**Four-axis SCARA robot arm, tabletop size**

**Who and why**
- For makers of small electronic, optical and medical parts, and for integrators who choose robots from our catalogue.
- They pick, turn, press and place small parts on crowded benches where our larger arms don't fit.

**Performance**
- Reach 220 mm, vertical stroke 100 mm, payload 1 kg.
- Swing at least ±100° at the shoulder and ±120° at the elbow; tool rotation at least 300° each way.
- Top speeds: swings 500°/s, lift 600 mm/s, tool 1,500°/s.
- Cycle of 25 mm up, 100 mm across, 25 mm down and back in 0.5 s with 0.1 kg.
- Repeatability ±0.02 mm.
- Short pressing force 190 N at the tool.
- The load must not drop when power is cut.

**Size and mass**
- Arm no higher than 380 mm above the table, 460 mm with its cables, in the straight-ahead position.
- Tool end reaches down to within 50 mm of the table.
- Under 6.5 kg without controller.

**Must fit**
- Table: four M5 screws on a 60 mm square, two 4 mm pins 57 mm apart.
- Grippers: 8 mm h7 shaft end with a flat, at least 12 mm free.
- Our separate controller: 200 V drives for 140 W of rated motor output in total, resolver feedback, 24 V brake output.
- Six user wires and two 3 mm air lines to the outer arm.

**Use and service**
- Indoors, dry, two shifts a day.
- No drive adjustment in service.
- Cabling replaced on site without soldering.
- Every metal housing with live parts earthed.

**Business**
- 400 a year.
- Upper-middle price: precision sells it, but cost is watched.
- We have a general machine shop and assembly room, and regular suppliers for castings, mouldings, sheet work, forgings, finishing, gears, motors and bearings.

The designer's answer:

**What the numbers ask**

Two load cases govern. The first is pressing: 190 N up at the tool, 220 mm from the shoulder, puts 190 × 0.22 = 42 N m of tilt on the shoulder bearing. The second is the cycle. I allow 2.5 kg for the outer arm with its lift, centred about 165 mm out. With 0.1 kg at the tool and 0.01 kg m² for the rest, the inertia about the shoulder is about 0.083 kg m².

Repeatability sets the kind of gear. At 220 mm, ±0.02 mm is ±0.09 mrad. A planetary gear with 3 arcminutes of backlash would let the tool wander 0.19 mm, so all three rotary axes get strain-wave gears, and the joint bearings are preloaded crossed-roller rings.

**Where the motors go**

I split the reach into 111 and 109 mm. The elbow motor could stand in the base and drive through a belt, but a belt needs tensioning, which the brief rules out. The gain would also be small: a 330 g motor on the elbow adds 0.33 × 0.111² = 0.004 kg m², about 5% of the inertia. So each swing motor sits on its own axis.

Shoulder and elbow share one drive: a size 11, 50:1 cup gear, a 25 × 41 × 8 mm bearing, and the same hub, carrier, adapter and seals. The elbow's stands upside down relative to the shoulder's. The controller's 140 W divides into 50 W for the shoulder and 30 W for each other axis.

- Shoulder: 0.16 N m × 50 × 0.7 = 5.6 N m, but the gear is rated at 3.5 N m, so that stands.
- Elbow: 0.095 × 50 × 0.7 = 3.3 N m.
- Both peak at the gear's 8.3 N m. That gives 8.3 / 0.083 = 100 rad/s², and a 100 mm crossing takes about 0.135 s before motor inertia and settling.

The shoulder's gear and motor hang 111 mm below the first arm. With room for a slack cable loop, this puts the arm's underside at 149 mm, and the tool still reaches down to 37 mm. The column is Ø65 steel tube, bored to 52 mm to pass the 51.5 mm drive. Its bore narrows to 49 mm at the foot, where the M4 threads need wall.

**Fitting a lift under 380 mm**

A ball screw of 8 mm diameter and lead drives the lift. The obvious motor is a housed servo: 39.5 mm of case, 14 mm of resolver, 25 mm of shaft and coupling and a 12 mm brake make 90.5 mm. Its top would stand about 53 mm above that of the stack I chose, and lift the cap from 340.5 to about 394 mm. A motor beside the screw needs a belt again.

So I build a frameless 30 W motor round the screw's journal. The resolver lies in a well of the frame below it and a hollow brake sits on top, which ends the stack 44 mm above the elbow's face. Two angular-contact bearings serve the motor and take the screw's thrust. The force is 0.095 × 2π / 0.008 × 0.9 = 67 N, which I rate at 65 N, with 190 N at peak. Payload, shaft and carriage weigh about 1.3 kg, and holding them takes 1.3 × 9.81 × 0.008 / 2π = 0.016 N m; the brake gives 0.06.

The tool shaft is 42.5 mm in front of the screw, so pressing tips the carriage with 190 × 0.0425 = 8.1 N m. A size 9 rail with a long block is rated at 18.6 N m. The carriage is C45 steel, because its nose must stay thin to pass over the tool motor.

**Turning a shaft that slides**

The tool shaft is a ball spline, so the tool motor stays put while the shaft moves. That motor and its 30:1 gear must be hollow. I use the same frameless motor as on the lift, and the gear's cup reaches down into a bowl-shaped sleeve that carries the spline nut. The motor gives 0.095 × 30 × 0.7 = 2.0 N m, which I rate at 1.5 N m; the gear limits the peak to 4.5 N m. An inductive sensor sees a notch in the sleeve for homing.

**Making 400 a year**

This volume doesn't repay casting tools for parts whose seats must be bored anyway. Both arms are milled from 6061-T6 flat bar; the second arm's three axes are bored in one set-up, which keeps them parallel. The first arm is 47 × 24 mm, with a pocket underneath. At the pocket's shoulder end it sees about 20 MPa when pressing, so stiffness governs there.

Gear housings are turned aluminium, with related seats cut in one chucking. The pilots that centre the gears are 5 µm under size and held h6. Covers and junction box are laser-cut and formed sheet steel. The cap is vacuum-formed ABS, with 3° of draft on its walls.

**Cables over the top**

Leading the cables through the joints would need a bore of about 15 mm, where the hubs carry their screws and the gears their motor shafts. I run one 20 mm conduit in a loop from a box behind the column to a bracket on the elbow axis. Motor power lines run down one side of the outer arm and signals down the other, behind aluminium guards that keep them off the carriage.

The loom is finished on the bench. The gland holes are keyholes: the bundle slides in sideways through a 15 mm slot and the gland then closes on it, so nothing is soldered on the robot. Box, lid and both covers have bonding screws. The second arm and the frameless motor housings have earth wires, and the column is earthed through the bare face of the box's saddle.

**Putting it together**

Base and shoulder drive come first, then the first arm. The second arm is built on the bench: elbow drive, tool gear and motor, lift motor with brake, guide and carriage. The ball screw then drops in from above and is drawn home from below, and the tool shaft slides in from underneath. The arms are joined, then loom, covers and cap go on. Lifting off cap and covers exposes every plug in the outer arm.

**Check against the brief**

- Reach, stroke: met, 111 + 109 = 220 mm and 100 mm.
- Payload 1 kg: the brake and guide carry it; continuous duty over two shifts is to be tested.
- Ranges: met for each axis alone, ±120°, ±140° and ±360°. Folded far to one side, the head would reach box or conduit, so the controller must bar that corner. At 100° and 120° together, head and conduit already just touch, so the conduit must move back before the brief's ranges can be used together.
- Top speeds: met, 590°/s, 700 mm/s and 1,700°/s, at 4,900, 5,250 and 8,500 rpm. They hold for free moves only, since rated torque ends at 3,000 rpm.
- Cycle: two crossings take 0.27 s and four strokes at least 4 × 25 / 700 = 0.14 s. That leaves 0.09 s for motor inertia, the lift's ramps and settling; to be tested. Repeated without pause at full stretch, it asks 8.3 × √(0.27 / 0.5) = 6.1 N m rms of the shoulder, over its rated 3.5 N m: the shoulder needs a larger gear, or the buyer must say what pace and reach two shifts ask.
- Repeatability: to be tested.
- Pressing force: 190 N from the drive, at peak only; the shoulder bearing's static safety under 42 N m is to be worked out, and the whole arm's deflection is to be tested.
- Load held without power: met for the lift. The swings have no brakes; a stop shorts their motor phases.
- Height: met, 340.5 mm of 380 for the arm and about 411 mm of 460 over the conduit.
- Lowest tool position: met, 37 mm against 50.
- Mass: met at 5.5 kg of 6.5; conduit and loom may add 0.3 kg.
- Table, shaft end: met, with 14 mm free.
- Controller: met, 50 + 3 × 30 = 140 W.
- User lines: met, six wires and two air tubes.
- No drive adjustment: met, there are no belts; grease life is to be tested.
- Loom exchange: met by the keyholes and plugs; the cap is threaded on the loom and is exchanged with it.
- Earthing: wires and bonding screws are provided; continuity is to be tested.
- Cost: not costed.

Some weak spots stay open. The swing buffers cushion only homing and teaching speeds; after a full-speed crash, buffers and stop screws are renewed. Whether the gears survive one must be worked out, and larger buffers fitted if not. A full-speed lift overrun with the two top buffers 0.4 mm out of step could put an estimated 14.5 N m on the guide and 170 MPa in the carriage's leg. The guide's 18.6 N m and C45's yield of roughly 300 MPa lie above that, but the shock is to be tested. The tool axis has no hard stop: it needs one, unless the buyer finds the controller's limit enough for the gripper's lines.

design.py (build123d, millimetres) builds the pieces and their assembly, and ends with product, the parts list, where each made piece names the folder of its shop programs. Its other words: bodies: what moves as one, the first standing still; joins: how the copies of a body hold; joints: a tree, each at 0 in the pose drawn; stops: copies that meet at the end of a range; loops: pins that close a linkage; couples: gears, screws, belts and cables; cables: drawn only; order: each copy with the way it comes from, and how far; show: about six seconds of the product at work; stands: false if it is held, hung or bolted down; mounted: what a wall, door or bench holds; in_place: wound, tied or threaded where it sits; yearly: how many are made in a year; spec: the ratings, loads, sizes and flows of such a product; aside: pushed off its place meanwhile; drives: what moves each axis; tools: tool points with their payload; unit: two parts of one bought reducer or screw; tolerances: datums, sizes and fits that matter, by piece. Part 1 of 4:

FILE: design.py
"""Miniature four-axis SCARA robot: 220 mm reach, 100 mm lift, 1 kg payload, no belts."""
import math
from collections import namedtuple

from build123d import *


# ---------------------------------------------------------------- fits, threads and hole patterns
SLIP = 0.03  # off a pilot that slides into an H7 bore
CENTRING = 0.005  # off a pilot that centres a strain wave gear, h6 in H7
SLOT_PLAY = 0.1  # across a slot or two flats that meet a bought part; rail and block are pushed against one flank as they are tightened
PRESS = 0.02  # a pin in a hole reamed to IT6
TURNED_PRESS = 0.06  # an aluminium spigot in a turned seat, u7 in H8
SHIM = 0.2  # picked from 0.1 to 0.5: it clamps a crossed roller ring, or preloads a motor's two bearings
SEAT_FLAT = 0.4  # depth of the two flats that drive the tool's wave generator and the brake disc
SEAT = 0.01  # on a shaft under a bearing ring, k5
PUSH = 0.005  # off the seat of a joint's crossed roller ring, held h6: the ring is clamped by its faces, as a press would add to its preload
RUN = 0.06  # play between the parts of a bought unit
LEAD_IN = 0.3  # chamfer on bores, spigots and shaft ends
PITCH = {2: 0.4, 2.5: 0.45, 3: 0.5, 4: 0.7, 5: 0.8, 6: 0.75, 8: 0.5}
CLEAR = {2: 2.4, 2.5: 2.9, 3: 3.4, 4: 4.5, 5: 5.5}
DOWEL_D, DOWEL_L, DOWEL_DEPTH = 3, 8, 5.5  # pressed into one piece, a slip fit in the other

# at: the mouths, each with its z axis out of the work; thread: tapped depth; sink: counterbore (diameter, depth)
Holes = namedtuple("Holes", "at d depth thread sink", defaults=(0, None))
# a round piece from z = start upward; outside and inside list (diameter, z at which it ends); nose: the chamfer outside at its start; sealed: an O-ring enters its last bore
Round = namedtuple("Round", "start outside inside nose sealed", defaults=((), LEAD_IN, False))


def polar(radius, angle, x=0):
    return x + radius * math.cos(math.radians(angle)), radius * math.sin(math.radians(angle))


def bolt_circle(diameter, count, first=0, x=0):
    return [polar(diameter / 2, first + 360 * k / count, x) for k in range(count)]


def facing(point, way):
    return Plane(point, z_dir=way).location


def from_above(points, z):
    return [Location((x, y, z)) for x, y in points]


def from_below(points, z):
    return [Location((x, y, z), (180, 0, 0)) for x, y in points]


def from_outside(radius, angles, z):
    return [facing((*polar(radius, a), z), (*polar(1, a), 0)) for a in angles]


def tapped(at, d, depth, through=False):
    return Holes(at, d, depth if through else depth + 3 * PITCH[d], depth)


# ---------------------------------------------------------------- axes
LINK_1, LINK_2 = 111, 109
J1_RANGE, J2_RANGE, J4_RANGE, STROKE, OVERRUN = 120, 140, 360, 100, 1
SWING_RATIO, TOOL_RATIO, SCREW_LEAD = 50, 30, 8
ARM_Z, ARM_H, ARM_W, ARM_EDGE = 149, 24, 47, 2

# ---------------------------------------------------------------- base plate and column
PLATE_W, PLATE_H, PLATE_CORNER = 74, 7, 3
TABLE_PITCH = 60  # table face: four M5 on a square
COLUMN_D, COLUMN_H = 65, 128
COLUMN_BORE, FOOT_BORE, FOOT_H, PLATE_SPIGOT_H = 52, 49, 18, 2
FOOT_PCD, FLANGE_PCD = 57, 57.5
FOOT_BOLTS, FLANGE_BOLTS = bolt_circle(FOOT_PCD, 4, 45), bolt_circle(FLANGE_PCD, 6, 30)
FOOT_DOWEL, FLANGE_DOWEL, TABLE_PINS = bolt_circle(FOOT_PCD, 1), bolt_circle(FLANGE_PCD, 1), bolt_circle(FOOT_PCD, 2, 90)  # they fix the heading from table to gear
WINDOW_D, WINDOW_Z, SADDLE_SCREW_Z = 22, 37, (22.5, 54)  # the J1 servo's socket stands in this window
TABLE_HOLES = Holes(from_above([(i * TABLE_PITCH / 2, j * TABLE_PITCH / 2) for i in (-1, 1) for j in (-1, 1)], PLATE_H), CLEAR[5], PLATE_H)
PLATE_HOLES = Holes(from_below(FOOT_BOLTS, 0), CLEAR[4], PLATE_H, sink=(8, 4.2))
TABLE_PIN_HOLES = Holes(from_above(TABLE_PINS, PLATE_H), 4, PLATE_H)  # table face: two 4 H7 pin holes
PLATE_DOWEL_HOLE = Holes(from_above(FOOT_DOWEL, PLATE_H), DOWEL_D + SLIP, PLATE_H)
COLUMN = Round(0, [(COLUMN_D, COLUMN_H)], [(FOOT_BORE, FOOT_H), (COLUMN_BORE, COLUMN_H)])
COLUMN_FOOT_TAPS = tapped(from_below(FOOT_BOLTS, 0), 4, 9)
COLUMN_TOP_TAPS = tapped(from_above(FLANGE_BOLTS, COLUMN_H), 3, 8.5)
COLUMN_FOOT_DOWEL = Holes(from_below(FOOT_DOWEL, 0), DOWEL_D - PRESS, DOWEL_DEPTH)
COLUMN_TOP_DOWEL = Holes(from_above(FLANGE_DOWEL, COLUMN_H), DOWEL_D - PRESS, DOWEL_DEPTH)
COLUMN_SIDE_TAPS = tapped([facing((COLUMN_D / 2, 0, z - PLATE_H), (1, 0, 0)) for z in SADDLE_SCREW_Z], 4, 9, True)
COLUMN_WINDOW = Holes(from_outside(COLUMN_D / 2, [0], WINDOW_Z - PLATE_H), WINDOW_D, 10)

# ---------------------------------------------------------------- swing joints J1 and J2; z runs from the first arm's face toward the motor
BEARING_BORE, BEARING_D, BEARING_Z, BEARING_END = 25, 41, 8, 16  # crossed-roller ring RB2508
SEAL_BORE, SEAL_D, SEAL_Z, SEAL_H = 30, 37, 3.5, 4  # lip seal 30 x 37 x 4
HOUSING_END, HOUSING_LIP = 20, 32
HOUSING_BORES = [(HOUSING_LIP, SEAL_Z), (SEAL_D, BEARING_Z), (BEARING_D, HOUSING_END)]
GEAR_D, GEAR_PCD, GEAR_H, GEAR_L = 40, 35, 5, 25.8  # standard size 11 strain wave cup set
CUP_D, CUP_L, CUP_WALL, CUP_FLOOR, CUP_BOSS_D, CUP_ROOM = 28, 17.5, 0.3, 0.15, 17.8, 30
CUP_Z, CUP_FLOOR_Z, CUP_BOSS_H, CUP_PILOT, GENERATOR_HUB_D, GENERATOR_L = 18, 20, 2.5, 6, 14, 16
GEAR_END, GENERATOR_END = CUP_FLOOR_Z + CUP_L, CUP_Z + GEAR_L
GEAR_Z = GEAR_END - GEAR_H
DRIVE_D, DRIVE_PCD, CARRIER_MOUTH, CARRIER_END, ADAPTER_Z, SERVO_Z = 51.5, 46, 36, 46, 42, 51.5
SERVO_W, SERVO_PILOT, SERVO_PILOT_H, SERVO_PCD, SERVO_SHAFT, SERVO_SHAFT_L = 38, 30, 3, 45, 8, 25  # standard face of a 38 mm servo frame, for M3
SERVO_FLANGE, SERVO_FLAT, SERVO_CORE, J1_SERVO_L, J2_SERVO_L = 4, 0.5, 18, 45.5, 39.5
SERVO_RESOLVER_D, SERVO_RESOLVER_L, SERVO_SOCKET_R, SERVO_SOCKET_ANGLE = 26, 14, 16.5, 45
SHAFT_SEAL_D, SHAFT_SEAL_Z, SHAFT_SEAL_H = 15, GENERATOR_END + 0.5, 3  # lip seal 8 x 15 x 3
ORING_BORE, ORING_CORD, GROOVE_D, GROOVE_W = 38, 1.5, 38.7, 2
ORING_LEAD, ORING_LEAD_ANGLE = 0.8, 30  # the cone that leads an O-ring into its bore opens wider than the ring
CARRIER_GROOVE_Z, ADAPTER_GROOVE_Z = (BEARING_END + SHIM + HOUSING_END) / 2, (ADAPTER_Z + CARRIER_END) / 2
NOTCH_W, NOTCH_DEPTH = 6.4, 3.2  # sinks the adapter's screw heads
HUB_RECESS = 4
HUB_BOLTS, HUB_DOWEL, CUP_BOLTS = bolt_circle(18, 6, 30), bolt_circle(18, 1), bolt_circle(12, 6)
GEAR_BOLTS, DRIVE_BOLTS, SERVO_BOLTS = bolt_circle(GEAR_PCD, 8, 22.5), bolt_circle(DRIVE_PCD, 4, 45), bolt_circle(SERVO_PCD, 4)
HOUSING_TAPS = tapped(from_above(DRIVE_BOLTS, HOUSING_END), 3, 9)
HUB_END = 0.2 - HUB_RECESS  # short of the recess's floor, so that its screws clamp seal ring and bearing
OUTPUT_HUB = Round(HUB_END, [(BEARING_BORE - SLIP, BEARING_Z), (BEARING_BORE - PUSH, BEARING_END), (28.5, CUP_Z), (CUP_PILOT - CENTRING, CUP_Z + 2)])
HUB_ARM_TAPS = tapped(from_below(HUB_BOLTS, HUB_END), 3, 7)
HUB_CUP_TAPS = tapped(from_above(CUP_BOLTS, CUP_Z), 3, 6.5)
HUB_DOWEL_HOLE = Holes(from_below(HUB_DOWEL, HUB_END), DOWEL_D - PRESS, DOWEL_DEPTH)
SEAL_RING = Round(0, [(SEAL_BORE, BEARING_Z)], [(BEARING_BORE, BEARING_Z)])
GEAR_CARRIER = Round(BEARING_END + SHIM, [(BEARING_D - CENTRING, HOUSING_END), (DRIVE_D, CARRIER_END)], [(CARRIER_MOUTH, CUP_Z), (CUP_ROOM, GEAR_Z), (GEAR_D, GEAR_END - 1), (BEARING_D, CARRIER_END)], sealed=True)
CARRIER_TAPS = tapped(from_above(GEAR_BOLTS, GEAR_Z), 2.5, 6)
CARRIER_HOLES = Holes(from_above(DRIVE_BOLTS, CARRIER_END), CLEAR[3], CARRIER_END - HOUSING_END)
MOTOR_ADAPTER = Round(ADAPTER_Z, [(BEARING_D - CENTRING, CARRIER_END), (DRIVE_D, SERVO_Z)], [(SHAFT_SEAL_D, SHAFT_SEAL_Z + SHAFT_SEAL_H), (SERVO_SHAFT + 4, SERVO_Z - SERVO_PILOT_H - 0.2), (SERVO_PILOT, SERVO_Z)])
ADAPTER_HOLES = Holes(from_above(DRIVE_BOLTS, SERVO_Z - NOTCH_DEPTH), CLEAR[3], SERVO_Z - NOTCH_DEPTH - CARRIER_END)
ADAPTER_TAPS = tapped(from_above(SERVO_BOLTS, SERVO_Z), 3, SERVO_Z - CARRIER_END, True)
GENERATOR_TAPS = tapped(from_outside(GENERATOR_HUB_D / 2, (0, 90), (GEAR_END + ADAPTER_Z) / 2), 3, 3.6, True)
CUP_HOLES = Holes(from_above(CUP_BOLTS, CUP_Z + CUP_BOSS_H), CLEAR[3], CUP_BOSS_H)
GEAR_HOLES = Holes(from_above(GEAR_BOLTS, GEAR_END), CLEAR[2.5], GEAR_H)

# ---------------------------------------------------------------- top flange, in the same z
NECK_D, NECK_Z, NECK_END, FLANGE_END = 55, 1, 8, ARM_Z - PLATE_H - COLUMN_H
J1_SECTOR_R, J1_SECTOR_HALF, SECTOR_ROOT = 40.5, 49, 3.2  # the stop sector, met 2 degrees past the range
TOP_FLANGE = Round(NECK_END, [(COLUMN_D, FLANGE_END), (COLUMN_BORE - SLIP, HOUSING_END)])
FLANGE_HOLES = Holes(from_below(FLANGE_BOLTS, NECK_Z), CLEAR[3], FLANGE_END - NECK_Z, sink=(5.8, 10.2))
FLANGE_DOWEL_HOLE = Holes(from_above(FLANGE_DOWEL, FLANGE_END), DOWEL_D + SLIP, DOWEL_DEPTH)

# ---------------------------------------------------------------- first arm; origin on J1 in its underside
LID_D, LID_T, LID_PLAY = 38, 1, 0.4
POCKET_X, POCKET_L, POCKET_W, POCKET_DEPTH, POCKET_R = -66, 40, 35, 11, 6
J1_STOP_R, J1_STOP_D, J1_STOP_H, STOP_WASHER_T = 38.5, 12, 7.5, 0.8
STOP_DROP = NECK_END  # the washer lies below the sector, so that only urethane meets it
STOP_SINK = 8  # the spacer stands this deep in the arm, and takes the bending off its screw
J2_STOP_R, J2_STOP_D, J2_STOP_H = 37, 10, 4
STOP_CORE, STOP_GRIP = 7, 0.5  # the urethane rings are stretched over an M4 head or a spacer; rubber bushes are squeezed as much
BAND_T, BAND_H, BAND_MARGIN = 0.5, ARM_H - 2 * ARM_EDGE, 3.5
J1_BAND_SCREW, J2_BAND_SCREW = 5.5, 1.5  # from each axis toward the arm's middle
ARM_SINK = (6, 14)
ARM_J1_HOLES = Holes(from_above(HUB_BOLTS, ARM_H), CLEAR[3], ARM_H - HUB_RECESS, sink=ARM_SINK)
ARM_J2_HOLES = Holes(from_below([(x - LINK_1, y) for x, y in HUB_BOLTS], 0), CLEAR[3], ARM_H - HUB_RECESS, sink=ARM_SINK)
ARM_J1_DOWEL = Holes(from_below(HUB_DOWEL, HUB_RECESS), DOWEL_D + SLIP, DOWEL_DEPTH)
ARM_J2_DOWEL = Holes(from_above([(x - LINK_1, y) for x, y in HUB_DOWEL], ARM_H - HUB_RECESS), DOWEL_D + SLIP, DOWEL_DEPTH)
ARM_J1_LID_TAP, ARM_J2_LID_TAP = tapped(from_above([(0, 0)], ARM_H - LID_T), 3, 6), tapped(from_below([(-LINK_1, 0)], LID_T), 3, 6)
ARM_J1_STOP_TAP = tapped(from_below([(-J1_STOP_R, 0)], 0), 4, STOP_SINK + 9.5)._replace(sink=(STOP_CORE, STOP_SINK))
ARM_J2_STOP_TAP = tapped(from_above([(J2_STOP_R - LINK_1, 0)], ARM_H), 4, ARM_H - POCKET_DEPTH, True)
ARM_BAND_TAPS = tapped([facing((x, s * ARM_W / 2, ARM_H / 2), (0, s, 0)) for x in (-J1_BAND_SCREW, J2_BAND_SCREW - LINK_1) for s in (-1, 1)], 2, 4.5)

# ---------------------------------------------------------------- second arm; origin on J2 in the first arm's top face
TOOL_X, SCREW_X = -LINK_2, -66.5
COVER_W, COVER_NOSE_R, COVER_T, COVER_Z, COVER_TOP, COVER_WRAP = 62, 25, 1, 5, 119, 17
REAR_R, REAR_T, REAR_LAP, SKIRT_Z, SKIRT_HALF = 29.9, 1.2, 9, 1, 70
FRAME_R, FRAME_W = REAR_R - REAR_T, COVER_W - 2 * COVER_T
BOSS_Z, DECK_Z, BLOCK_X = 2.5, 12.5, -45  # elbow boss below; deck and elbow block above
DOG_Z, DOG_IN, DOG_OUT, DOG_HALF = 0.7, 31.5, 41, 30  # the elbow's stop dog, met 2 degrees past the range
SEAM_SCREW_ANGLE, SEAM_SCREW_Z, SKIRT_SCREW_ANGLE, SKIRT_SCREW_Z = 79, 65, 55, 5
CAP_SCREW_X, CAP_SCREW_Z, COVER_SCREW_X, COVER_SCREW_Z = -5, 116, (-100, -52), 9  # on the far side
BONDING_X, BONDING_ANGLE, BONDING_Z = -35.5, 63, 14  # each cover is earthed on the far side: a screw of its own and a toothed washer, on a spot masked from the paint
PORTS = [(-88.5, -24.5), (-88.5, 24.5)]  # M3 air outlets in the underside
EARTH_POINT, EARTH_ANGLE = (-50, -26), 190

# tool gear J4. The cup has the swing gears' length and boss; it reaches down into the sleeve, which is a bowl round it
TOOL_BEARING_BORE, TOOL_BEARING_D, TOOL_BEARING_Z, TOOL_BEARING_END, TOOL_LIP = 30, 41, 6, 11, 38  # crossed-roller ring RAU3005
TOOL_SEAL_BORE, TOOL_SEAL_D, TOOL_SEAL_END = 32, 38, 15.6  # lip seal 32 x 38 x 4, between the gear's grease and the bearing
BOWL_FLOOR = TOOL_BEARING_END + 1.3  # above the bearing's shoulder, so that the wall is whole round it: 24 MPa under the clamp's 3 kN
TOOL_CUP_Z, TOOL_CUP_FLOOR_Z = 7.4, BOWL_FLOOR + 0.5
TOOL_GEAR_END = TOOL_CUP_FLOOR_Z + CUP_L
TOOL_GEAR_Z, TOOL_MOTOR_Z, TOOL_HOUSING_END = TOOL_GEAR_END - GEAR_H, TOOL_GEAR_END + 1.4, TOOL_GEAR_END + 3.4
OLDHAM_D, OLDHAM_Z, OLDHAM_KEY_W, OLDHAM_KEY_H, OLDHAM_FLOAT = 22, TOOL_GEAR_Z - 3, 3, 1.2, 0.2  # the cam floats so far each way; the fits can put its hub 0.07 off centre
TOOL_HUB_Z, CIRCLIP_D, CIRCLIP_T = OLDHAM_Z - 1.5, 17, 0.8
SLEEVE_D, SLEEVE_ROOT, BOWL_Z, BOWL_D, BOWL_BORE, BOWL_END = 18, 20.4, 7, 31, 29.2, 19.7
CUP_PIN_D, CUP_PIN_L, CUP_PIN_Z, CUP_PIN_ANGLES = 2, 6, 9.2, (0, 120, 240)  # cross pins from the sleeve into the cup's boss; the bearing covers them
SENSOR_ANGLE, SENSOR_Z, SENSOR_R, SENSOR_L, MARK_W, MARK_Z = 60, 18.2, 15.9, 12, 4, 16.5  # the origin sensor sees a notch in the bowl's rim
SPLINE_D, SPLINE_BORE, SPLINE_NUT_D, SPLINE_NUT_Z, SPLINE_NUT_L = 8, 3, 15, -9.5, 25  # the nut stands above the cup's floor, and dams the grease there
KEY_W, KEY_L, KEY_FLOOR = 2.5, 6, 6  # a parallel key through the sleeve into the spline nut; the bearing clamp shuts it in
CLAMP_D, CLAMP_Z, CLAMP_CHAMFER, CLAMP_FLANGE, LABYRINTH = 21.5, -3, 1.5, 33.5, 0.3  # the flange's rim is a gap seal under the bearing
CLAMP_BOLTS, TOOL_GEAR_BOLTS, LOW_HEAD_H = bolt_circle(26.2, 6, 30), bolt_circle(GEAR_PCD, 6, 30), 0.5
SLEEVE = Round(CLAMP_Z + CLAMP_CHAMFER, [(SLEEVE_D - SLIP, TOOL_BEARING_Z), (SLEEVE_ROOT, BOWL_Z), (TOOL_BEARING_BORE - PUSH, TOOL_BEARING_END), (TOOL_SEAL_BORE, TOOL_SEAL_END + 0.6), (BOWL_D, BOWL_END)],
               [(SPLINE_NUT_D, TOOL_CUP_Z), (CUP_BOSS_D, BOWL_FLOOR), (BOWL_BORE, BOWL_END)])
SLEEVE_TAPS = tapped(from_below(CLAMP_BOLTS, BOWL_Z), 2, 3.2)
CUP_PIN_HOLES = Holes(from_outside(TOOL_BEARING_BORE / 2 + SEAT, CUP_PIN_ANGLES, CUP_PIN_Z), CUP_PIN_D - PRESS, 8)
BEARING_CLAMP = Round(CLAMP_Z, [(CLAMP_D, COVER_Z), (TOOL_LIP - 2 * LABYRINTH, TOOL_BEARING_Z - LABYRINTH), (CLAMP_FLANGE, TOOL_BEARING_Z), (TOOL_BEARING_BORE - 0.1, BOWL_Z - 0.2)],
                      [(SPLINE_NUT_D + 0.4, SLEEVE.start - 0.3), (SLEEVE_D, TOOL_BEARING_Z - 0.2), (SLEEVE_ROOT + 0.4, BOWL_Z - 0.2)], CLAMP_CHAMFER)
CLAMP_HOLES = Holes(from_below(CLAMP_BOLTS, COVER_Z), CLEAR[2], BOWL_Z - COVER_Z, sink=(4.2, LOW_HEAD_H))
TOOL_HOUSING = Round(TOOL_BEARING_END + SHIM, [(TOOL_BEARING_D - CENTRING, DECK_Z), (DRIVE_D, TOOL_HOUSING_END)],
                     [(TOOL_SEAL_D, TOOL_SEAL_END), (TOOL_SEAL_BORE + 1, TOOL_SEAL_END + 1), (BOWL_D + 0.6, BOWL_END + 0.4), (CUP_ROOM, TOOL_GEAR_Z), (GEAR_D, TOOL_HOUSING_END)])
TOOL_HOUSING_TAPS = tapped(from_above(TOOL_GEAR_BOLTS, TOOL_GEAR_Z), 2, 3.9)
TOOL_HOUSING_HOLES = Holes(from_above(DRIVE_BOLTS, TOOL_HOUSING_END), CLEAR[3], TOOL_HOUSING_END - DECK_Z)
SENSOR_TAP = tapped(from_outside(DRIVE_D / 2, [SENSOR_ANGLE], SENSOR_Z), 3, 10, True)
TOOL_GEAR_HOLES = Holes(from_above(TOOL_GEAR_BOLTS, TOOL_GEAR_END), CLEAR[2], GEAR_H, sink=(4.2, 2.2))

# connectors: a socket's width and thickness, and the distance of its screws
Connector = namedtuple("Connector", "w t ears")
POWER, POWER_PITCH = Connector(16, 6, 23), 3  # three phases and earth, each in its own cavity
SIGNAL = Connector(12, 5, 23)  # a resolver's six lines
AUXILIARY = Connector(8, 4, 13)  # 24 V, for brake or sensor
SOCKET_H, EAR_W, EAR_T, PLUG_DEPTH, PLUG_H, PLUG_BARB = 12, 5, 1.2, 8, 6, 0.4
*PHASE_X, EARTH_X = [POWER_PITCH * (k - 1.5) for k in range(4)]
AUXILIARY_TAPS = tapped([facing((k * AUXILIARY.ears / 2, -AUXILIARY.t / 2, EAR_W / 2 - SOCKET_H), (0, -1, 0)) for k in (-1, 1)], 2, AUXILIARY.t, True)

# frameless motors J3 and J4; z runs from the driving end toward the resolver
MOTOR_W, MOTOR_FLOOR, MOTOR_H, END_CAP_END, SPIGOT_D, SPIGOT_Z = 42, 1, 15, 17, 40, 12.2
STATOR_D, STATOR_BORE, STACK_Z, STACK_END = 38, 23.2, 4.5, 10.5
WINDING_D, WINDING_BORE, WINDING_H, WINDING_ROOM, INSULATION = 35.6, 24.4, 3, 36.4, 0.35  # a moulded cap covers each end winding
MAGNET_D, MAGNET_BORE, MAGNET_COLLAR, MAGNET_STOP_Z, BOND = 22.6, 16, 18, 5.5, 0.05
ROTOR_JOURNAL, ROTOR_SHOULDER, SHOULDER_Z, SHOULDER_END, ROTOR_BOSS_D, ROTOR_END_D, ROTOR_BORE = 12, 14, 4, 11, 23.4, 11.5, 8.8
RESOLVER_D, RESOLVER_H, RESOLVER_SEAT, RESOLVER_FLANGE, RESOLVER_FLANGE_T, RESOLVER_ROTOR, RESOLVER_BORE = 30, 5, 2.1, 39.5, 1, 18, 10.5
COIL_D, COIL_BORE, COIL_H = 28.5, 22.5, 1.1  # the resolver's coil heads
RESOLVER_PCD, RESOLVER_TRIM = 34, 20  # on an eight-pole motor, three ways of mounting and slots of this many degrees each way reach any phase
RESOLVER_BOLTS, END_CAP_BOLTS = bolt_circle(RESOLVER_PCD, 3), bolt_circle(45, 2, 32.5)
TURNED_OVER = Location((0, 0, STACK_Z + STACK_END), (0, 180, 0))
# z of the housing's face, its pilot's diameter, length and chamfer; the bearings' diameter and width, the lips behind them; z of the resolver; what sets stator and wiring upright
Motor = namedtuple("Motor", "face pilot pilot_h nose bearing_d bearing_h lip resolver_z upright")
LIFT_MOTOR = Motor(-2.5, 21, 0.8, 0.1, 21, 5, 18, 17.7, TURNED_OVER)  # angular contact pair 71801, face to face, shimmed to 80 N; it also bears the ball screw's thrust
TOOL_MOTOR = Motor(TOOL_HOUSING_END - TOOL_MOTOR_Z, GEAR_D, 3, LEAD_IN, 18, 4, 16, 15.4, Location())  # bearings 6701
LIFT_MOTOR_Z = DECK_Z + END_CAP_END  # it stands on its end cap
# wiring, upright: each phase leaves the lower end winding by a sleeved hole of its own, under its cavity, and turns up in free air to its solder cup in the socket's wire end
MOTOR_LEAD_Z, MOTOR_EAR_Z, MOTOR_LUG_X, MOTOR_LUG_Z, MOTOR_WALL = 3.6, 9.8, 12.5, 4.4, (MOTOR_W - WINDING_ROOM) / 2
MOTOR_LEAD_HOLES = Holes([facing((x, -MOTOR_W / 2, MOTOR_LEAD_Z), (0, -1, 0)) for x in PHASE_X], 1.4, 4)
MOTOR_SOCKET_TAPS = Holes([facing((k * kind.ears / 2, s * MOTOR_W / 2, MOTOR_EAR_Z), (0, s, 0)) for s, kind in ((-1, POWER), (1, SIGNAL)) for k in (-1, 1)], 2, 4.05, 3.4)
MOTOR_EARTH_TAP = MOTOR_SOCKET_TAPS._replace(at=[facing((MOTOR_LUG_X, -MOTOR_W / 2, MOTOR_LUG_Z), (0, -1, 0))])
MOTOR_CAP_TAPS = tapped(from_above(END_CAP_BOLTS, MOTOR_H), 2, 4.8)
END_CAP_HOLES = Holes(from_above(DRIVE_BOLTS, END_CAP_END), CLEAR[3], END_CAP_END - MOTOR_H)
END_CAP_SCREW_HOLES = Holes(from_above(END_CAP_BOLTS, END_CAP_END), CLEAR[2], END_CAP_END - MOTOR_H)
END_CAP_NOTCH_W, END_CAP_NOTCH_DEPTH = 5.8, 1.2  # sinks the tool motor's screw heads


def wiring_holes(motor):
    return [holes._replace(at=[motor.upright * at for at in holes.at]) for holes in (MOTOR_LEAD_HOLES, MOTOR_SOCKET_TAPS, MOTOR_EARTH_TAP)]


def housing_shape(motor):
    """Pilot, bearing seat, stator seat and the end cap's seat share one chucking."""
    return Round(motor.face - motor.pilot_h, [(motor.pilot - SLIP, motor.face), (DRIVE_D, MOTOR_H)],
                 [(motor.lip, SHOULDER_Z - motor.bearing_h), (motor.bearing_d, SHOULDER_Z), (WINDING_ROOM, STACK_Z), (STATOR_D, STACK_END + 1), (SPIGOT_D, MOTOR_H)], motor.nose)


def motor_holes(motor):
    return Holes(from_above(DRIVE_BOLTS, MOTOR_H), CLEAR[3], MOTOR_H - motor.face)


def resolver_taps(motor):
    seat = motor.resolver_z + RESOLVER_SEAT
    return tapped(from_above(RESOLVER_BOLTS, seat), 2, seat - MOTOR_H + MOTOR_FLOOR, True)


def end_cap_shape(motor):
    """The spigot is a press fit in the housing, so that both bearing seats run in line."""
    floor, seat = SHOULDER_END + motor.bearing_h + SHIM, motor.resolver_z + RESOLVER_SEAT
    return Round(SHOULDER_END, [(ROTOR_BOSS_D, SPIGOT_Z), (SPIGOT_D + TURNED_PRESS, MOTOR_H), (DRIVE_D, END_CAP_END), (SPIGOT_D - SLIP, seat)],
                 [(motor.bearing_d, floor), (motor.lip, max(floor + 1, motor.resolver_z - 0.2)), (RESOLVER_D, seat)])


def rotor_steps(motor):
    """Magnet ring and resolver rotor each stop on a shoulder."""
    return [(ROTOR_JOURNAL + SEAT, SHOULDER_Z), (ROTOR_SHOULDER, STACK_Z), (MAGNET_COLLAR, MAGNET_STOP_Z), (MAGNET_BORE - BOND, STACK_END), (ROTOR_SHOULDER, SHOULDER_END),
            (ROTOR_JOURNAL + SEAT, motor.resolver_z + COIL_H), (RESOLVER_BORE - SLIP, motor.resolver_z + RESOLVER_H)]


TOOL_ROTOR = Round(TOOL_HUB_Z - TOOL_MOTOR_Z, [(ROTOR_END_D - SLIP, TOOL_GEAR_END - TOOL_MOTOR_Z), *rotor_steps(TOOL_MOTOR)], [(ROTOR_BORE, TOOL_MOTOR.resolver_z + RESOLVER_H)])

# lift J3. The screw is fixed at its foot and free at its top: it whirls above 11000 rpm, and runs at 5250
SCREW_D, SCREW_TOP, SCREW_KEY, JOURNAL_D = 8, 164, 3, 6  # a hexagon key holds its top while the journal screw is tightened
DRIVE_SLOT_W, DRIVE_SLOT_H, END_SINK_D, END_SINK_H = 7, 1.5, 8, 2.5  # the rotor shaft's slot takes two flats at the screw's shoulder; an M4 draws the screw home
BRAKE_Z, BRAKE_D, BRAKE_H, BRAKE_BOLTS = LIFT_MOTOR_Z - LIFT_MOTOR.face, 40, 12, bolt_circle(34, 3)  # hollow: the ball nut dips into it
DISC_D, DISC_Z, DISC_END = 30, BRAKE_Z + 1.1, BRAKE_Z + 2.5
DISC_FLOAT = 0.6  # the shaft's flats run on so far under the disc, and the motor's pilot ends short of it, so that the springs press it on the brake's own plate
# a cup lines the brake's bore and catches the screw's grease; a cased lip seal stands on its floor and runs on the rotor shaft, below the driving slot
BRAKE_SEAL_BORE, BRAKE_SEAL_D, BRAKE_SEAL_Z, BRAKE_SEAL_H, BRAKE_RECESS_D, BRAKE_RECESS_Z = 10, 17, DISC_END + 1.1, 3, 23, BRAKE_Z + BRAKE_H - 1
DRIVE_SLOT_Z = BRAKE_SEAL_Z + BRAKE_SEAL_H
SEAL_CUP = Round(DISC_END + 0.3, [(LIFT_MOTOR.pilot - BOND, BRAKE_RECESS_Z), (BRAKE_RECESS_D - 0.2, BRAKE_Z + BRAKE_H)], [(BRAKE_SEAL_BORE + 2, BRAKE_SEAL_Z), (BRAKE_SEAL_D, DRIVE_SLOT_Z), (19, BRAKE_Z + BRAKE_H)])
LIFT_ROTOR_END = LIFT_MOTOR.resolver_z + RESOLVER_H
LIFT_ROTOR = Round(LIFT_MOTOR_Z - DRIVE_SLOT_Z - DRIVE_SLOT_H, [(BRAKE_SEAL_BORE, LIFT_MOTOR_Z - DISC_END), (ROTOR_END_D - SLIP, LIFT_MOTOR_Z - DISC_Z + DISC_FLOAT), *rotor_steps(LIFT_MOTOR)],
                   [(JOURNAL_D, LIFT_ROTOR_END)])
END_SCREW_Z = LIFT_MOTOR_Z - LIFT_ROTOR_END + END_SINK_H
SCREW_END_TAP = tapped(from_below([(0, 0)], END_SCREW_Z + 0.5), 4, 9)
BRAKE_HOLES = Holes(from_above(BRAKE_BOLTS, BRAKE_Z + BRAKE_H), CLEAR[2], BRAKE_H, sink=(4.2, 5))
BRAKE_TAPS = tapped(from_below([(-x, y) for x, y in BRAKE_BOLTS], LIFT_MOTOR.face), 2, MOTOR_FLOOR - LIFT_MOTOR.face, True)
WELL_Z, WELL_NOTCH_W = 6.3, 5  # the frame's well for the lift's resolver, notched for its leads and the end cap's screws
WELL_NOTCHES = [(0, (MOTOR_W + SIGNAL.t) / 2), *[(-x, y) for x, y in END_CAP_BOLTS]]
WELL_HOLE, WELL_COVER_D, WELL_COVER_T = Holes(from_below([(SCREW_X, 0)], COVER_Z), 8.5, WELL_Z - COVER_Z), 13, 0.3  # the journal screw's way in

# lift guide: a size 9 profile rail with a long block (MGN9H), rated 18.6 N m against 8.1 N m of peak thrust times offset, and 14.5 N m in the worst overrun
RAIL_X, RAIL_W, RAIL_H, RAIL_Z, RAIL_L, RAIL_PITCH, RAIL_SCREWS = -31, 9, 6.5, 13, 145, 20, 7
GUIDE_X, GUIDE_W, GUIDE_H, GUIDE_L, GUIDE_Z, GUIDE_PITCH_Y, GUIDE_PITCH_Z = RAIL_X - 10, 20, 8, 39.9, 136, 15, 16
UPRIGHT_W, UPRIGHT_TOP, UPRIGHT_BACK, CHANNEL_W, RAIL_SEAT = 30, 153, -21, 24, 1  # a channel, with a groove that lines up the rail
UPRIGHT_WAIST, UPRIGHT_WAIST_Z, UPRIGHT_FOOT_W, UPRIGHT_FOOT_Z = -26, 80, 57.2, 30  # its back is cut away, so that the elbow motor lifts out
BRIDGE_X, BRIDGE_END, BRIDGE_FOOT, BRIDGE_Z, BRIDGE_TOP, BRIDGE_CORNER, BRIDGE_ROOT = -54.3, -43.5, 141, 158, 162, 2.2, 3.2  # a bridge over the channel's top stops the carriage
GUIDE_WAY_W, GUIDE_WAY_R = GUIDE_W + 2, 3.2  # the block dips into the frame
RAIL_HOLE_Z = [RAIL_Z + RAIL_L / 2 + RAIL_PITCH * (k - RAIL_SCREWS // 2) for k in range(RAIL_SCREWS)]
GUIDE_BOLTS = [(i * GUIDE_PITCH_Y / 2, GUIDE_Z + j * GUIDE_PITCH_Z / 2) for i in (-1, 1) for j in (-1, 1)]
UPRIGHT_BOLTS = [(x, y) for y in (-24.5, 24.5) for x in (-41, -30)]
FOOT_SCREWS = [(x, y) for y in (-19.4, 19.4) for x in (-38, -30)]
RAIL_HOLES = Holes([facing((RAIL_X - RAIL_H, 0, z), (-1, 0, 0)) for z in RAIL_HOLE_Z], 3.5, RAIL_H, sink=(6, 3.5))
GUIDE_TAPS = Holes([facing((GUIDE_X, y, z), (-1, 0, 0)) for y, z in GUIDE_BOLTS], 3, 4.4, 3.6)
UPRIGHT_RAIL_TAPS = tapped([facing((RAIL_X, 0, z), (-1, 0, 0)) for z in RAIL_HOLE_Z], 3, UPRIGHT_BACK - RAIL_X, True)
UPRIGHT_FOOT_TAPS = tapped(from_below(UPRIGHT_BOLTS + FOOT_SCREWS, HOUSING_END), 3, UPRIGHT_FOOT_Z - HOUSING_END, True)

# lift carriage; x runs from the ball screw. A deep body and a leg on the block, and a thin nose that passes over the tool motor
TOP_BEARING_BORE, TOP_BEARING_D, TOP_BEARING_Z, TOP_BEARING_END, TOP_LIP = 10, 21, 156.5, 161.5, 17.5  # preloaded crossed-roller ring RAU1005
NIP = 0.05  # its shim is picked so that the outer ring stands so far proud, and the retainer is drawn down on it
NOSE_X, NOSE_R, NOSE_Z, NOSE_TOP = TOOL_X - SCREW_X, 15.5, 155.5, TOP_BEARING_END - NIP
BALL_NUT_D, BALL_NUT_L, BALL_NUT_FLANGE, BALL_NUT_FLATS, BALL_NUT_SEAT, BALL_NUT_TOP = 18, 18, 31, 20, 157.5, 161.5  # it hangs by its flange
BALL_NUT_BOLTS, BALL_NUT_FLOAT = [polar(12.5, a) for a in (60, 120, 240, 300)], 0.4  # no pilot: the nut finds the screw's axis before it is tightened
CARRIAGE_X, CARRIAGE_Z, HOLLOW_W, HOLLOW_GATE_W, HOLLOW_CORNER, NUT_WAY_D = -20.5, 147.5, 24, 10, 4.2, BALL_NUT_D + 2 * BALL_NUT_FLOAT
TAIL_X, TAIL_TOP, TAIL_TAPER_X, TAIL_NECK_X, TAIL_R = BALL_NUT_FLATS / 2 + BALL_NUT_FLOAT, 154, 5, 9.5, 8.2  # the tail steps down under the bridge, and narrows into the channel
LEG_FACE, LEG_T, LEG_W, LEG_Z, LEG_LIP = GUIDE_X - SCREW_X, 4, 23, 124, 7.5  # two deep lips square the leg on the block, and make a channel of it
RETAINER_T, RETAINER_BOLTS, BUTTON_SINK = 0.8, bolt_circle(25.6, 4, 45), 1.8
BUMPER_D, BUMPER_STUD, LIFT_BUFFER_H, TOP_BUFFER_H, TOP_BUFFER_X, TOP_BUFFER_ROOM = 10, 5, 10, 5, 17.5, 13
LIFT_BUFFER_Z = BRAKE_Z + BRAKE_H + LIFT_BUFFER_H + OVERRUN + STROKE  # two land on the brake's body
TOP_BUFFER_Z = BRIDGE_Z - OVERRUN - TOP_BUFFER_H  # one meets the bridge behind the screw, as the shaft's buffer meets the spline nut before it
LIFT_BUFFER_TAPS = tapped(from_above([(-15.4, s * 5.8) for s in (-1, 1)], NOSE_TOP), 3, NOSE_TOP - LIFT_BUFFER_Z, True)
TOP_BUFFER_TAP = tapped(from_above([(TOP_BUFFER_X, 0)], TOP_BUFFER_Z), 3, TOP_BUFFER_Z - CARRIAGE_Z, True)
BALL_NUT_HOLES = Holes(from_above(BALL_NUT_BOLTS, BALL_NUT_TOP), CLEAR[2.5], BALL_NUT_TOP - BALL_NUT_SEAT, sink=(5.1, 1.5))
BALL_NUT_TAPS = tapped(from_above(BALL_NUT_BOLTS, BALL_NUT_SEAT), 2.5, 4.5)
RETAINER_TAPS = tapped(from_above([(x + NOSE_X, y) for x, y in RETAINER_BOLTS], NOSE_TOP), 2, NOSE_TOP - NOSE_Z, True)
LEG_HOLES = Holes([facing((LEG_FACE - LEG_T, y, z), (-1, 0, 0)) for y, z in GUIDE_BOLTS], CLEAR[3], LEG_T, sink=(6, BUTTON_SINK))
SHAFT_TOP, SHAFT_FLANGE, SHAFT_NUT_FLATS, SHAFT_NUT_Z = TOP_BEARING_END + RETAINER_T + LOW_HEAD_H, 13.5, 12, 159.1  # bush and nut clamp the inner ring between their flanges
SHAFT_BUSH = Round(NOSE_Z, [(SHAFT_FLANGE, TOP_BEARING_Z), (TOP_BEARING_BORE + SEAT / 2, SHAFT_NUT_Z - 0.2)], [(JOURNAL_D, SHAFT_NUT_Z - 0.2)])
SHAFT_NUT = Round(SHAFT_NUT_Z, [(TOP_BEARING_BORE - 0.2, TOP_BEARING_END), (SHAFT_FLANGE, SHAFT_TOP)], [(JOURNAL_D - PITCH[JOURNAL_D], SHAFT_TOP)])

# tool end: 8 h7 with a flat
TIP_Z, TIP_FLAT_Z, TIP_FLAT_L, TIP_FLAT_DEPTH = -36, -29.5, 7, 0.5
COLLAR_D, COLLAR_Z, COLLAR_H, COLLAR_NECK, SHAFT_BUFFER_H = 13, -22, 4.5, 7, 7
COLLAR = Round(0, [(COLLAR_D, COLLAR_H)], [(SPLINE_D, COLLAR_H)])
COLLAR_TAPS = tapped(from_outside(COLLAR_D / 2, (30, 150), COLLAR_H / 2), 2.5, 3, True)

# holes of the second arm's frame
FRAME_MOTOR_TAPS = tapped(from_above([(x + at, y) for at in (SCREW_X, TOOL_X) for x, y in DRIVE_BOLTS], DECK_Z), 3, DECK_Z - COVER_Z, True)
FRAME_PORT_TAPS = tapped(from_above([*PORTS, EARTH_POINT], DECK_Z), 3, DECK_Z - COVER_Z, True)
FRAME_UPRIGHT_HOLES = Holes(from_below(UPRIGHT_BOLTS, COVER_Z), CLEAR[3], HOUSING_END - COVER_Z, sink=(6.2, 3.3))
FRAME_SKIRT_TAPS = tapped(from_outside(FRAME_R, (-SKIRT_SCREW_ANGLE, SKIRT_SCREW_ANGLE), SKIRT_SCREW_Z), 2.5, 5.5)
FRAME_COVER_TAPS = tapped([facing((x, FRAME_W / 2, COVER_SCREW_Z), (0, 1, 0)) for x in COVER_SCREW_X], 2.5, 6)
FRAME_BONDING_TAPS = tapped([facing((BONDING_X, FRAME_W / 2, BONDING_Z), (0, 1, 0)), *from_outside(FRAME_R, [BONDING_ANGLE], BONDING_Z)], 3, 5.4)

# harness bracket, on the upright's foot
BRACKET_T, BRACKET_W, BRACKET_TOP, BRACKET_FOOT_Y = 2, UPRIGHT_FOOT_W, 125, UPRIGHT_W / 2 + 0.3
BRACKET_X, BRACKET_FRONT, BRACKET_EYE_R, BRACKET_SLOPE = -42, -20, 16, 20
USER_X, USER_Z, USER_D, USER_L, USER_FLANGE, USER_NUT_H = -15, 84, 8, 6, 10, 1.2  # M8 socket, put through from inside
USER_HOLE, USER_THREAD_L = USER_D + 0.2, BRACKET_T + USER_NUT_H
TIE_X, TIE_Z, TIE_W, TIE_T, TIE_ROOM = -37, (88, 105), 2.5, 1, 3.6  # a cable tie holds the lines flat on each leg
BRAKE_SOCKET_Z, SENSOR_SOCKET_Z = 52, 72  # inside the far leg, their mouths forward
STAY_HOLES = [(TIE_X, z, CLEAR[3]) for z in TIE_Z]  # x, z, diameter
BRACKET_HOLES = [*STAY_HOLES, (USER_X, USER_Z, USER_HOLE),
                 *((BRACKET_X + SOCKET_H - EAR_W / 2, z + s * AUXILIARY.ears / 2, CLEAR[2]) for z in (BRAKE_SOCKET_Z, SENSOR_SOCKET_Z) for s in (-1, 1))]
BRACKET_CAP_TAP = tapped([facing((CAP_SCREW_X, BRACKET_W / 2, CAP_SCREW_Z), (0, 1, 0))], 2, BRACKET_T, True)

# cable guards: a wall on each side of the upright, between the carriage's path and the lines; z runs from their middle
GUARD_T, GUARD_Y, GUARD_Z, GUARD_H, GUARD_CORNER = 1, 19, 82.5, 73, 3
GUARD_REAR, GUARD_BEND_X, GUARD_ANGLE, GUARD_STEP_X, GUARD_FRONT, GUARD_FRONT_H = -25, -41, 30, -86, -121, 59  # lower at the front, over the tool motor
GUARD_SCREWS, GUARD_TIE_X, GUARD_TIE_SPAN = [(-29, -25), (-29, 25)], -72, 10.5
GUARD_HOLES = [*((x, z, CLEAR[2]) for x, z in GUARD_SCREWS), *((GUARD_TIE_X, s * GUARD_TIE_SPAN / 2, CLEAR[3]) for s in (-1, 1))]
UPRIGHT_GUARD_TAPS = tapped([facing((x, s * UPRIGHT_W / 2, GUARD_Z + z), (0, s, 0)) for s in (1, -1) for x, z in GUARD_SCREWS], 2, 5.8)

# covers' holes
SEAM_HOLES = Holes(from_outside(COVER_W / 2, (-SEAM_SCREW_ANGLE, SEAM_SCREW_ANGLE), SEAM_SCREW_Z), CLEAR[2.5], 1.5)
CLINCH_D, CLINCH_KNURL, CLINCH_SHANK, CLINCH_H = 3.6, 0.06, 0.9, 1.6  # miniature M2 clinch nuts in reamed holes
SEAM_NUT_HOLES = Holes(from_outside(REAR_R, (-SEAM_SCREW_ANGLE, SEAM_SCREW_ANGLE), SEAM_SCREW_Z), CLINCH_D, 1.5)
SKIRT_HOLES = Holes(from_outside(REAR_R, (-SKIRT_SCREW_ANGLE, SKIRT_SCREW_ANGLE), SKIRT_SCREW_Z), CLEAR[2.5], 1.5)
REAR_BONDING_HOLE = Holes(from_outside(REAR_R, [BONDING_ANGLE], BONDING_Z), CLEAR[3], 1.5)
NOSE_HOLE = Holes([facing((TOOL_X - COVER_NOSE_R, 0, CAP_SCREW_Z), (-1, 0, 0))], CLINCH_D, 1.5)
FAR_SIDE_HOLES = [*((x, COVER_SCREW_Z, CLEAR[2.5]) for x in COVER_SCREW_X), (BONDING_X, BONDING_Z, CLEAR[3]),
                  (CAP_SCREW_X, CAP_SCREW_Z, CLEAR[2.5]), (USER_X, USER_Z, USER_FLANGE + 1)]  # x, z, diameter

# cap
CAP_Z, CAP_TOP, CAP_WALL, CAP_EDGE = 113.3, 167.5, 1.7, 8
CAP_RIM = 2.2  # how far the rim stands outside the cover
CAP_STAGES = [(COVER_TOP - 0.2, 3), (COVER_TOP + 1.5, 22), (CAP_TOP + 2, 3)]  # rim, shoulder and wall: z at which each ends, and its draft
CAP_REAR_X, CAP_CREST_X, CAP_ROOF_R, CAP_ROOF_ANGLE, CAP_TAIL_R, CAP_TAIL_ANGLE = -1, -80, 230, 24, 60, 28
CAP_HOLE_D = 23
CAP_HOLES = Holes([facing((TOOL_X - COVER_NOSE_R - CAP_RIM, 0, CAP_SCREW_Z), (-1, 0, 0)), facing((CAP_SCREW_X, COVER_W / 2 + CAP_RIM, CAP_SCREW_Z), (0, 1, 0))], 2.7, 2.2)

# ---------------------------------------------------------------- junction box and conduit; origin on J1 in the table
BOX_X, BOX_END, BOX_Z, BOX_TOP, BOX_W, BOX_T, BOX_GAP = 28, 67, 17, 66, 48, 1.5, 0.4
SADDLE_END, SADDLE_W, SADDLE_EDGE = 36, BOX_W - 2 * BOX_T, 1
BOX_SCREW_X, BOX_SCREW_Z, BOX_MID_Z = 32, (24.5, 58.5), (BOX_Z + BOX_TOP) / 2
BOX_SIDE_HOLES = [*((BOX_SCREW_X, z, CLEAR[2.5]) for z in BOX_SCREW_Z), (BOX_SCREW_X, BOX_MID_Z, CLEAR[3])]  # x, z, diameter
GLAND_X, GLAND_D, GLAND_H, GLAND_THREAD, GLAND_THREAD_L, GLAND_BORE, GLAND_NUT_H, CONDUIT_D = 51, 28, 20, 20, 8, 15.4, 3.5, 20  # M20 x 1.5
GLAND_HOLE, LOOM_GAP = GLAND_THREAD + 0.4, 15  # each gland's hole is a keyhole: the finished loom slides in sideways, between gland and nut
GLAND_FLANGE, GLAND_FLANGE_H, GLAND_NECK, GLAND_NECK_END, GLAND_SHOULDER = 29, 5, 26, 8.5, 2
GLAND_WINDOW = Holes(from_outside(GLAND_NECK / 2, [-45], 6.8), 2.6, 1.5)  # frees the conduit's latch
GLAND_SEAT = 7  # the conduit's end lies this far above the gland's face
FITTING_Y, FITTING_Z, FITTING_FLATS, FITTING_HEX_H, FITTING_H, BLANKING_H = -10, (22, 32, 42, 52), 8, 2.5, 7.5, 11.5
FITTING_THREAD_L, BARB_L = 3.5, 4
# the robot cables' sockets are put through the far side from inside; a D-sub hood of 16 and a power plug of 14, its latch to the rear, stand 3 apart
PANEL_SIGNAL_X, PANEL_POWER_X, PANEL_H, PANEL_SCREWS, PANEL_DEPTH, PANEL_FLANGE_T = 42.5, 60.5, 27.4, 33.3, 6.5, 3
PANEL_SIGNAL_FLANGE, PANEL_POWER_FLANGE = 12.5, 9.6

PANEL_WINDOWS = [(PANEL_SIGNAL_X, 11), (PANEL_POWER_X, 9.4)]  # x, width: a D-sub of shell size A, and two rows of eight power contacts at 3 mm pitch
J1_SOCKET_EARS, J1_POWER_DROP, J1_SIGNAL_RISE, J1_LEAD_X, J1_RISER_X, J1_LEAD_Y = 27, 3.5, 4, -16, 15, 3
SADDLE_HOLES = Holes([facing((SADDLE_END, 0, z), (1, 0, 0)) for z in SADDLE_SCREW_Z], CLEAR[4], 5)
SADDLE_WINDOW = Holes([facing((SADDLE_END, 0, WINDOW_Z), (1, 0, 0))], WINDOW_D, 7)
SADDLE_SIDE_TAPS = tapped([facing((BOX_SCREW_X, s * SADDLE_W / 2, z), (0, s, 0)) for s in (-1, 1) for z in BOX_SCREW_Z], 2.5, 5.2)
SADDLE_MID_TAPS = Holes([facing((BOX_SCREW_X, s * SADDLE_W / 2, BOX_MID_Z), (0, s, 0)) for s in (-1, 1)], 3, 6.2, 5.3)
SADDLE_EARTH_TAPS = tapped([facing((SADDLE_END, -14, z), (1, 0, 0)) for z in (29, 53)], 3, 7.6, True)  # behind the lid
SADDLE_SOCKET_TAPS = tapped([facing((SADDLE_END, s * J1_SOCKET_EARS / 2, WINDOW_Z), (1, 0, 0)) for s in (-1, 1)], 2, 3.6)
BOX_USER_HOLE = Holes([facing((BOX_END, 2, FITTING_Z[1] - 5), (1, 0, 0))], USER_HOLE, BOX_T)  # behind the air fittings
FITTING_TAPS = tapped([facing((BOX_END, FITTING_Y, z), (1, 0, 0)) for z in FITTING_Z], 3, BOX_T, True)
PANEL_HOLES = [(x, BOX_MID_Z + s * PANEL_SCREWS / 2, CLEAR[2.5]) for x, _ in PANEL_WINDOWS for s in (-1, 1)]
PANEL_TAPS = tapped(from_above([(0, s * PANEL_SCREWS / 2) for s in (-1, 1)], 0), 2.5, PANEL_FLANGE_T, True)  # in each socket's flange
# the conduit's loop: body, x, z, and its heading in degrees from +x
CONDUIT = [("base", GLAND_X, BOX_TOP + GLAND_SEAT, 90), ("base", GLAND_X, BOX_TOP + GLAND_H, 90), ("base", 87, 168, 58), ("base", 123, 262, 90),
           ("first arm", -20, 401, 180), ("second arm", -LINK_1, ARM_Z + ARM_H + BRACKET_TOP + GLAND_H + 10, 270), ("second arm", -LINK_1, ARM_Z + ARM_H + BRACKET_TOP + GLAND_SEAT, 270)]
MOTOR_CABLE, AIR_TUBE, USER_CABLE, EARTH_WIRE, THIN_CABLE, LEAD, PHASE_WIRE, BUNDLE_R = 3.2, 3, 2.8, 2.2, 1.8, 1.4, 0.9, 5.3


# ---------------------------------------------------------------- sketches and features that pieces share
def contour(start, steps, inside=False, least=0, nose=LEAD_IN, sealed=False):
    """(radius, z) along one side of a round piece, with a lead-in at its ends and on every step of the least width or more."""
    sign, points, z0 = -1 if inside else 1, [], start
    for k, (d, z1) in enumerate(steps):
        before = sign * (d - steps[k - 1][0]) / 2 if k else d
        after = sign * (d - steps[k + 1][0]) / 2 if k + 1 < len(steps) else d
        c0, c1 = (min(drop, LEAD_IN) if drop >= least else 0 for drop in (before, after))
        points += [(d / 2 - sign * c0, z0), (d / 2, z0 + LEAD_IN * (c0 > 0)), (d / 2, z1 - LEAD_IN * (c1 > 0)), (d / 2 - sign * c1, z1)]
        z0 = z1
    points[:2] = [(steps[0][0] / 2 - sign * nose, start), (steps[0][0] / 2, start + nose)]
    if sealed:
        d, end = steps[-1]
        points[-2:] = [(d / 2, end - ORING_LEAD), (d / 2 + ORING_LEAD * math.tan(math.radians(ORING_LEAD_ANGLE)), end)]
    return [p for k, p in enumerate(points) if not k or math.dist(p, points[k - 1]) > 1e-6]


def section(shape):
    """Half section of a round piece, to revolve about Z."""
    inner = contour(shape.start, shape.inside, True, sealed=shape.sealed) if shape.inside else [(0, shape.start), (0, shape.outside[-1][1])]
    with BuildSketch(Plane.XZ) as sketch:
        Polygon(*contour(shape.start, shape.outside, nose=shape.nose), *inner[::-1], align=None)
    return sketch.sketch


def bore(start, steps, x=0, blind=None, sealed=False):
    """Cuts a stepped bore, with lead-ins where a step leaves the chamfer mill 2 mm; blind names its closed end, "below" or "above"."""
    wall = contour(start, steps, True, 2, sealed=sealed)
    if blind == "below":
        wall[:2] = [(steps[0][0] / 2, start)]
    if blind == "above":
        wall[-2:] = [(steps[-1][0] / 2, steps[-1][1])]
    with BuildSketch(Plane.XZ) as sketch:
        Polygon(*[(x + r, z) for r, z in wall], (x, steps[-1][1]), (x, start), align=None)
    revolve(sketch.sketch, Axis((x, 0, 0), (0, 0, 1)), mode=Mode.SUBTRACT)


def disc(d, z0, z1, x=0, mode=Mode.ADD):
    with Locations((x, 0, (z0 + z1) / 2)):
        Cylinder(d / 2, abs(z1 - z0), mode=mode)


def groove(inner, outer, z, width):
    with BuildSketch(Plane.XY.offset(z)) as sketch:
        Circle(outer / 2)
        Circle(inner / 2, mode=Mode.SUBTRACT)
    extrude(sketch.sketch, width / 2, both=True, mode=Mode.SUBTRACT)


def flats(across, d, z0, z1):
    with Locations(*[(s * (across + d) / 2, 0, (z0 + z1) / 2) for s in (-1, 1)]):
        Box(d, d, z1 - z0, mode=Mode.SUBTRACT)


def head_notches(width, z, depth):
    """Open seats for the heads of a drive's four screws."""
    with BuildSketch(Plane.XY.offset(z)) as sketch:
        with PolarLocations(DRIVE_PCD / 2 + width / 2, len(DRIVE_BOLTS), 45):
            SlotCenterToCenter(width, width)
    extrude(sketch.sketch, -depth, mode=Mode.SUBTRACT)


def across_flats(seat):
    return seat - 2 * SEAT_FLAT - SLOT_PLAY


def drill(*patterns):
    """Cuts hole patterns; a thread stands at its major diameter, over its core hole."""
    for holes in patterns:
        cuts = [(holes.d - PITCH[holes.d], holes.depth), (holes.d, holes.thread)] if holes.thread else [(holes.d, holes.depth)]
        with Locations(*holes.at):
            for d, depth in cuts + [holes.sink] * bool(holes.sink):
                Cylinder(d / 2, depth, align=(Align.CENTER, Align.CENTER, Align.MAX), mode=Mode.SUBTRACT)


def side_holes(holes, y, thickness):
    """Holes (x, z, diameter) through a wall whose outer face lies at y."""
    return [Holes([facing((x, y, z), (0, y, 0))], d, thickness) for x, z, d in holes]


def hexagon(across, z):
    with BuildSketch(Plane.XY.offset(z)) as sketch:
        RegularPolygon(across / 2, 6, major_radius=False)
    return sketch.sketch


def sector(outer, half, middle, inner=0):
    with BuildSketch() as sketch:
        Circle(outer)
        Polygon((0, 0), *[polar(2 * outer, middle + a) for a in (-half, 0, half)], align=None, mode=Mode.INTERSECT)
        if inner:
            Circle(inner, mode=Mode.SUBTRACT)
    return sketch.sketch


def lobed_plan(radius, outer, half, middle):
    """A disc with a stop sector."""
    with BuildSketch() as sketch:
        Circle(radius)
        add(sector(outer, half, middle))
        fillet([v for v in sketch.vertices() if abs(math.hypot(v.X, v.Y) - radius) < 0.01 and abs(v.Y) > 1], SECTOR_ROOT)
    return sketch.sketch


def neck_plan():
    return lobed_plan(NECK_D / 2, J1_SECTOR_R, J1_SECTOR_HALF, 0)


def boss_plan():
    return lobed_plan(FRAME_R, DOG_OUT, DOG_HALF, 180)


def dog_plan():
    return sector(DOG_OUT, DOG_HALF, 180, DOG_IN)


def plate_plan():
    with BuildSketch() as sketch:
        RectangleRounded(PLATE_W, PLATE_W, PLATE_CORNER)
    return sketch.sketch


def arm_plan():
    with BuildSketch() as sketch:
        with Locations((-LINK_1 / 2, 0)):
            SlotCenterToCenter(LINK_1, ARM_W)
    return sketch.sketch


def pocket_plan():
    with BuildSketch() as sketch:
        with Locations((POCKET_X, 0)):
            RectangleRounded(POCKET_L, POCKET_W, POCKET_R)
    return sketch.sketch


def hull_plan(grow, rear_x=0):
    """The cover's outline, grown all round: a blunt nose and a half-round tail."""
    half, nose = COVER_W / 2 + grow, COVER_NOSE_R + grow
    with BuildSketch() as sketch:
        with BuildLine():
            FilletPolyline((rear_x, half), (TOOL_X - nose, half), (TOOL_X - nose, -half), (rear_x, -half), radius=nose)
            ThreePointArc((rear_x, -half), (rear_x + half, 0), (rear_x, half))
        make_face()
    return sketch.sketch


def frame_plan():
    """The frame fills the front cover, and narrows where the rear cover laps in."""
    half, nose, lap = FRAME_W / 2, COVER_NOSE_R - COVER_T, -REAR_LAP - 1
    with BuildSketch() as sketch:
        with BuildLine():
            FilletPolyline((2 * lap, half), (TOOL_X - nose, half), (TOOL_X - nose, -half), (2 * lap, -half), radius=nose)
            Polyline((2 * lap, -half), (lap, -FRAME_R), (0, -FRAME_R))
            ThreePointArc((0, -FRAME_R), (FRAME_R, 0), (0, FRAME_R))
            Polyline((0, FRAME_R), (lap, FRAME_R), (2 * lap, half))
        make_face()
        fillet([v for v in sketch.vertices() if abs(v.X - lap) < 0.01], 10)
    return sketch.sketch


def carriage_plan():
    side = [(NOSE_X, NOSE_R), (TAIL_TAPER_X, NOSE_R), (TAIL_NECK_X, LEG_W / 2), (LEG_FACE + LEG_LIP, LEG_W / 2)]
    with BuildSketch() as sketch:
        with BuildLine():
            Polyline(*[(x, -y) for x, y in side], *side[::-1])
            ThreePointArc((NOSE_X, NOSE_R), (NOSE_X - NOSE_R, 0), (NOSE_X, -NOSE_R))
        make_face()
        fillet([v for v in sketch.vertices() if abs(v.X - TAIL_NECK_X) < 0.01], TAIL_R)
    return sketch.sketch


def rounded_pocket(x0, x1, width, radius):
    with BuildSketch() as sketch:
        with Locations(((x0 + x1) / 2, 0)):
            RectangleRounded(x1 - x0, width, radius)
    return sketch.sketch


def hollow_plans():
    """The room for the two lower buffers, and its gate to the ball nut's way."""
    return [rounded_pocket(CARRIAGE_X - HOLLOW_CORNER, end, width, HOLLOW_CORNER) for end, width in ((-NUT_WAY_D / 2, HOLLOW_W), (0, HOLLOW_GATE_W))]


def channel_plan(width, radius):
    """A way up the upright's front, from below its foot to the bridge."""
    with BuildSketch(Plane.YZ.offset(BRIDGE_X)) as sketch:
        RectangleRounded(width, BRIDGE_Z, radius, align=(Align.CENTER, Align.MIN))
    return sketch.sketch
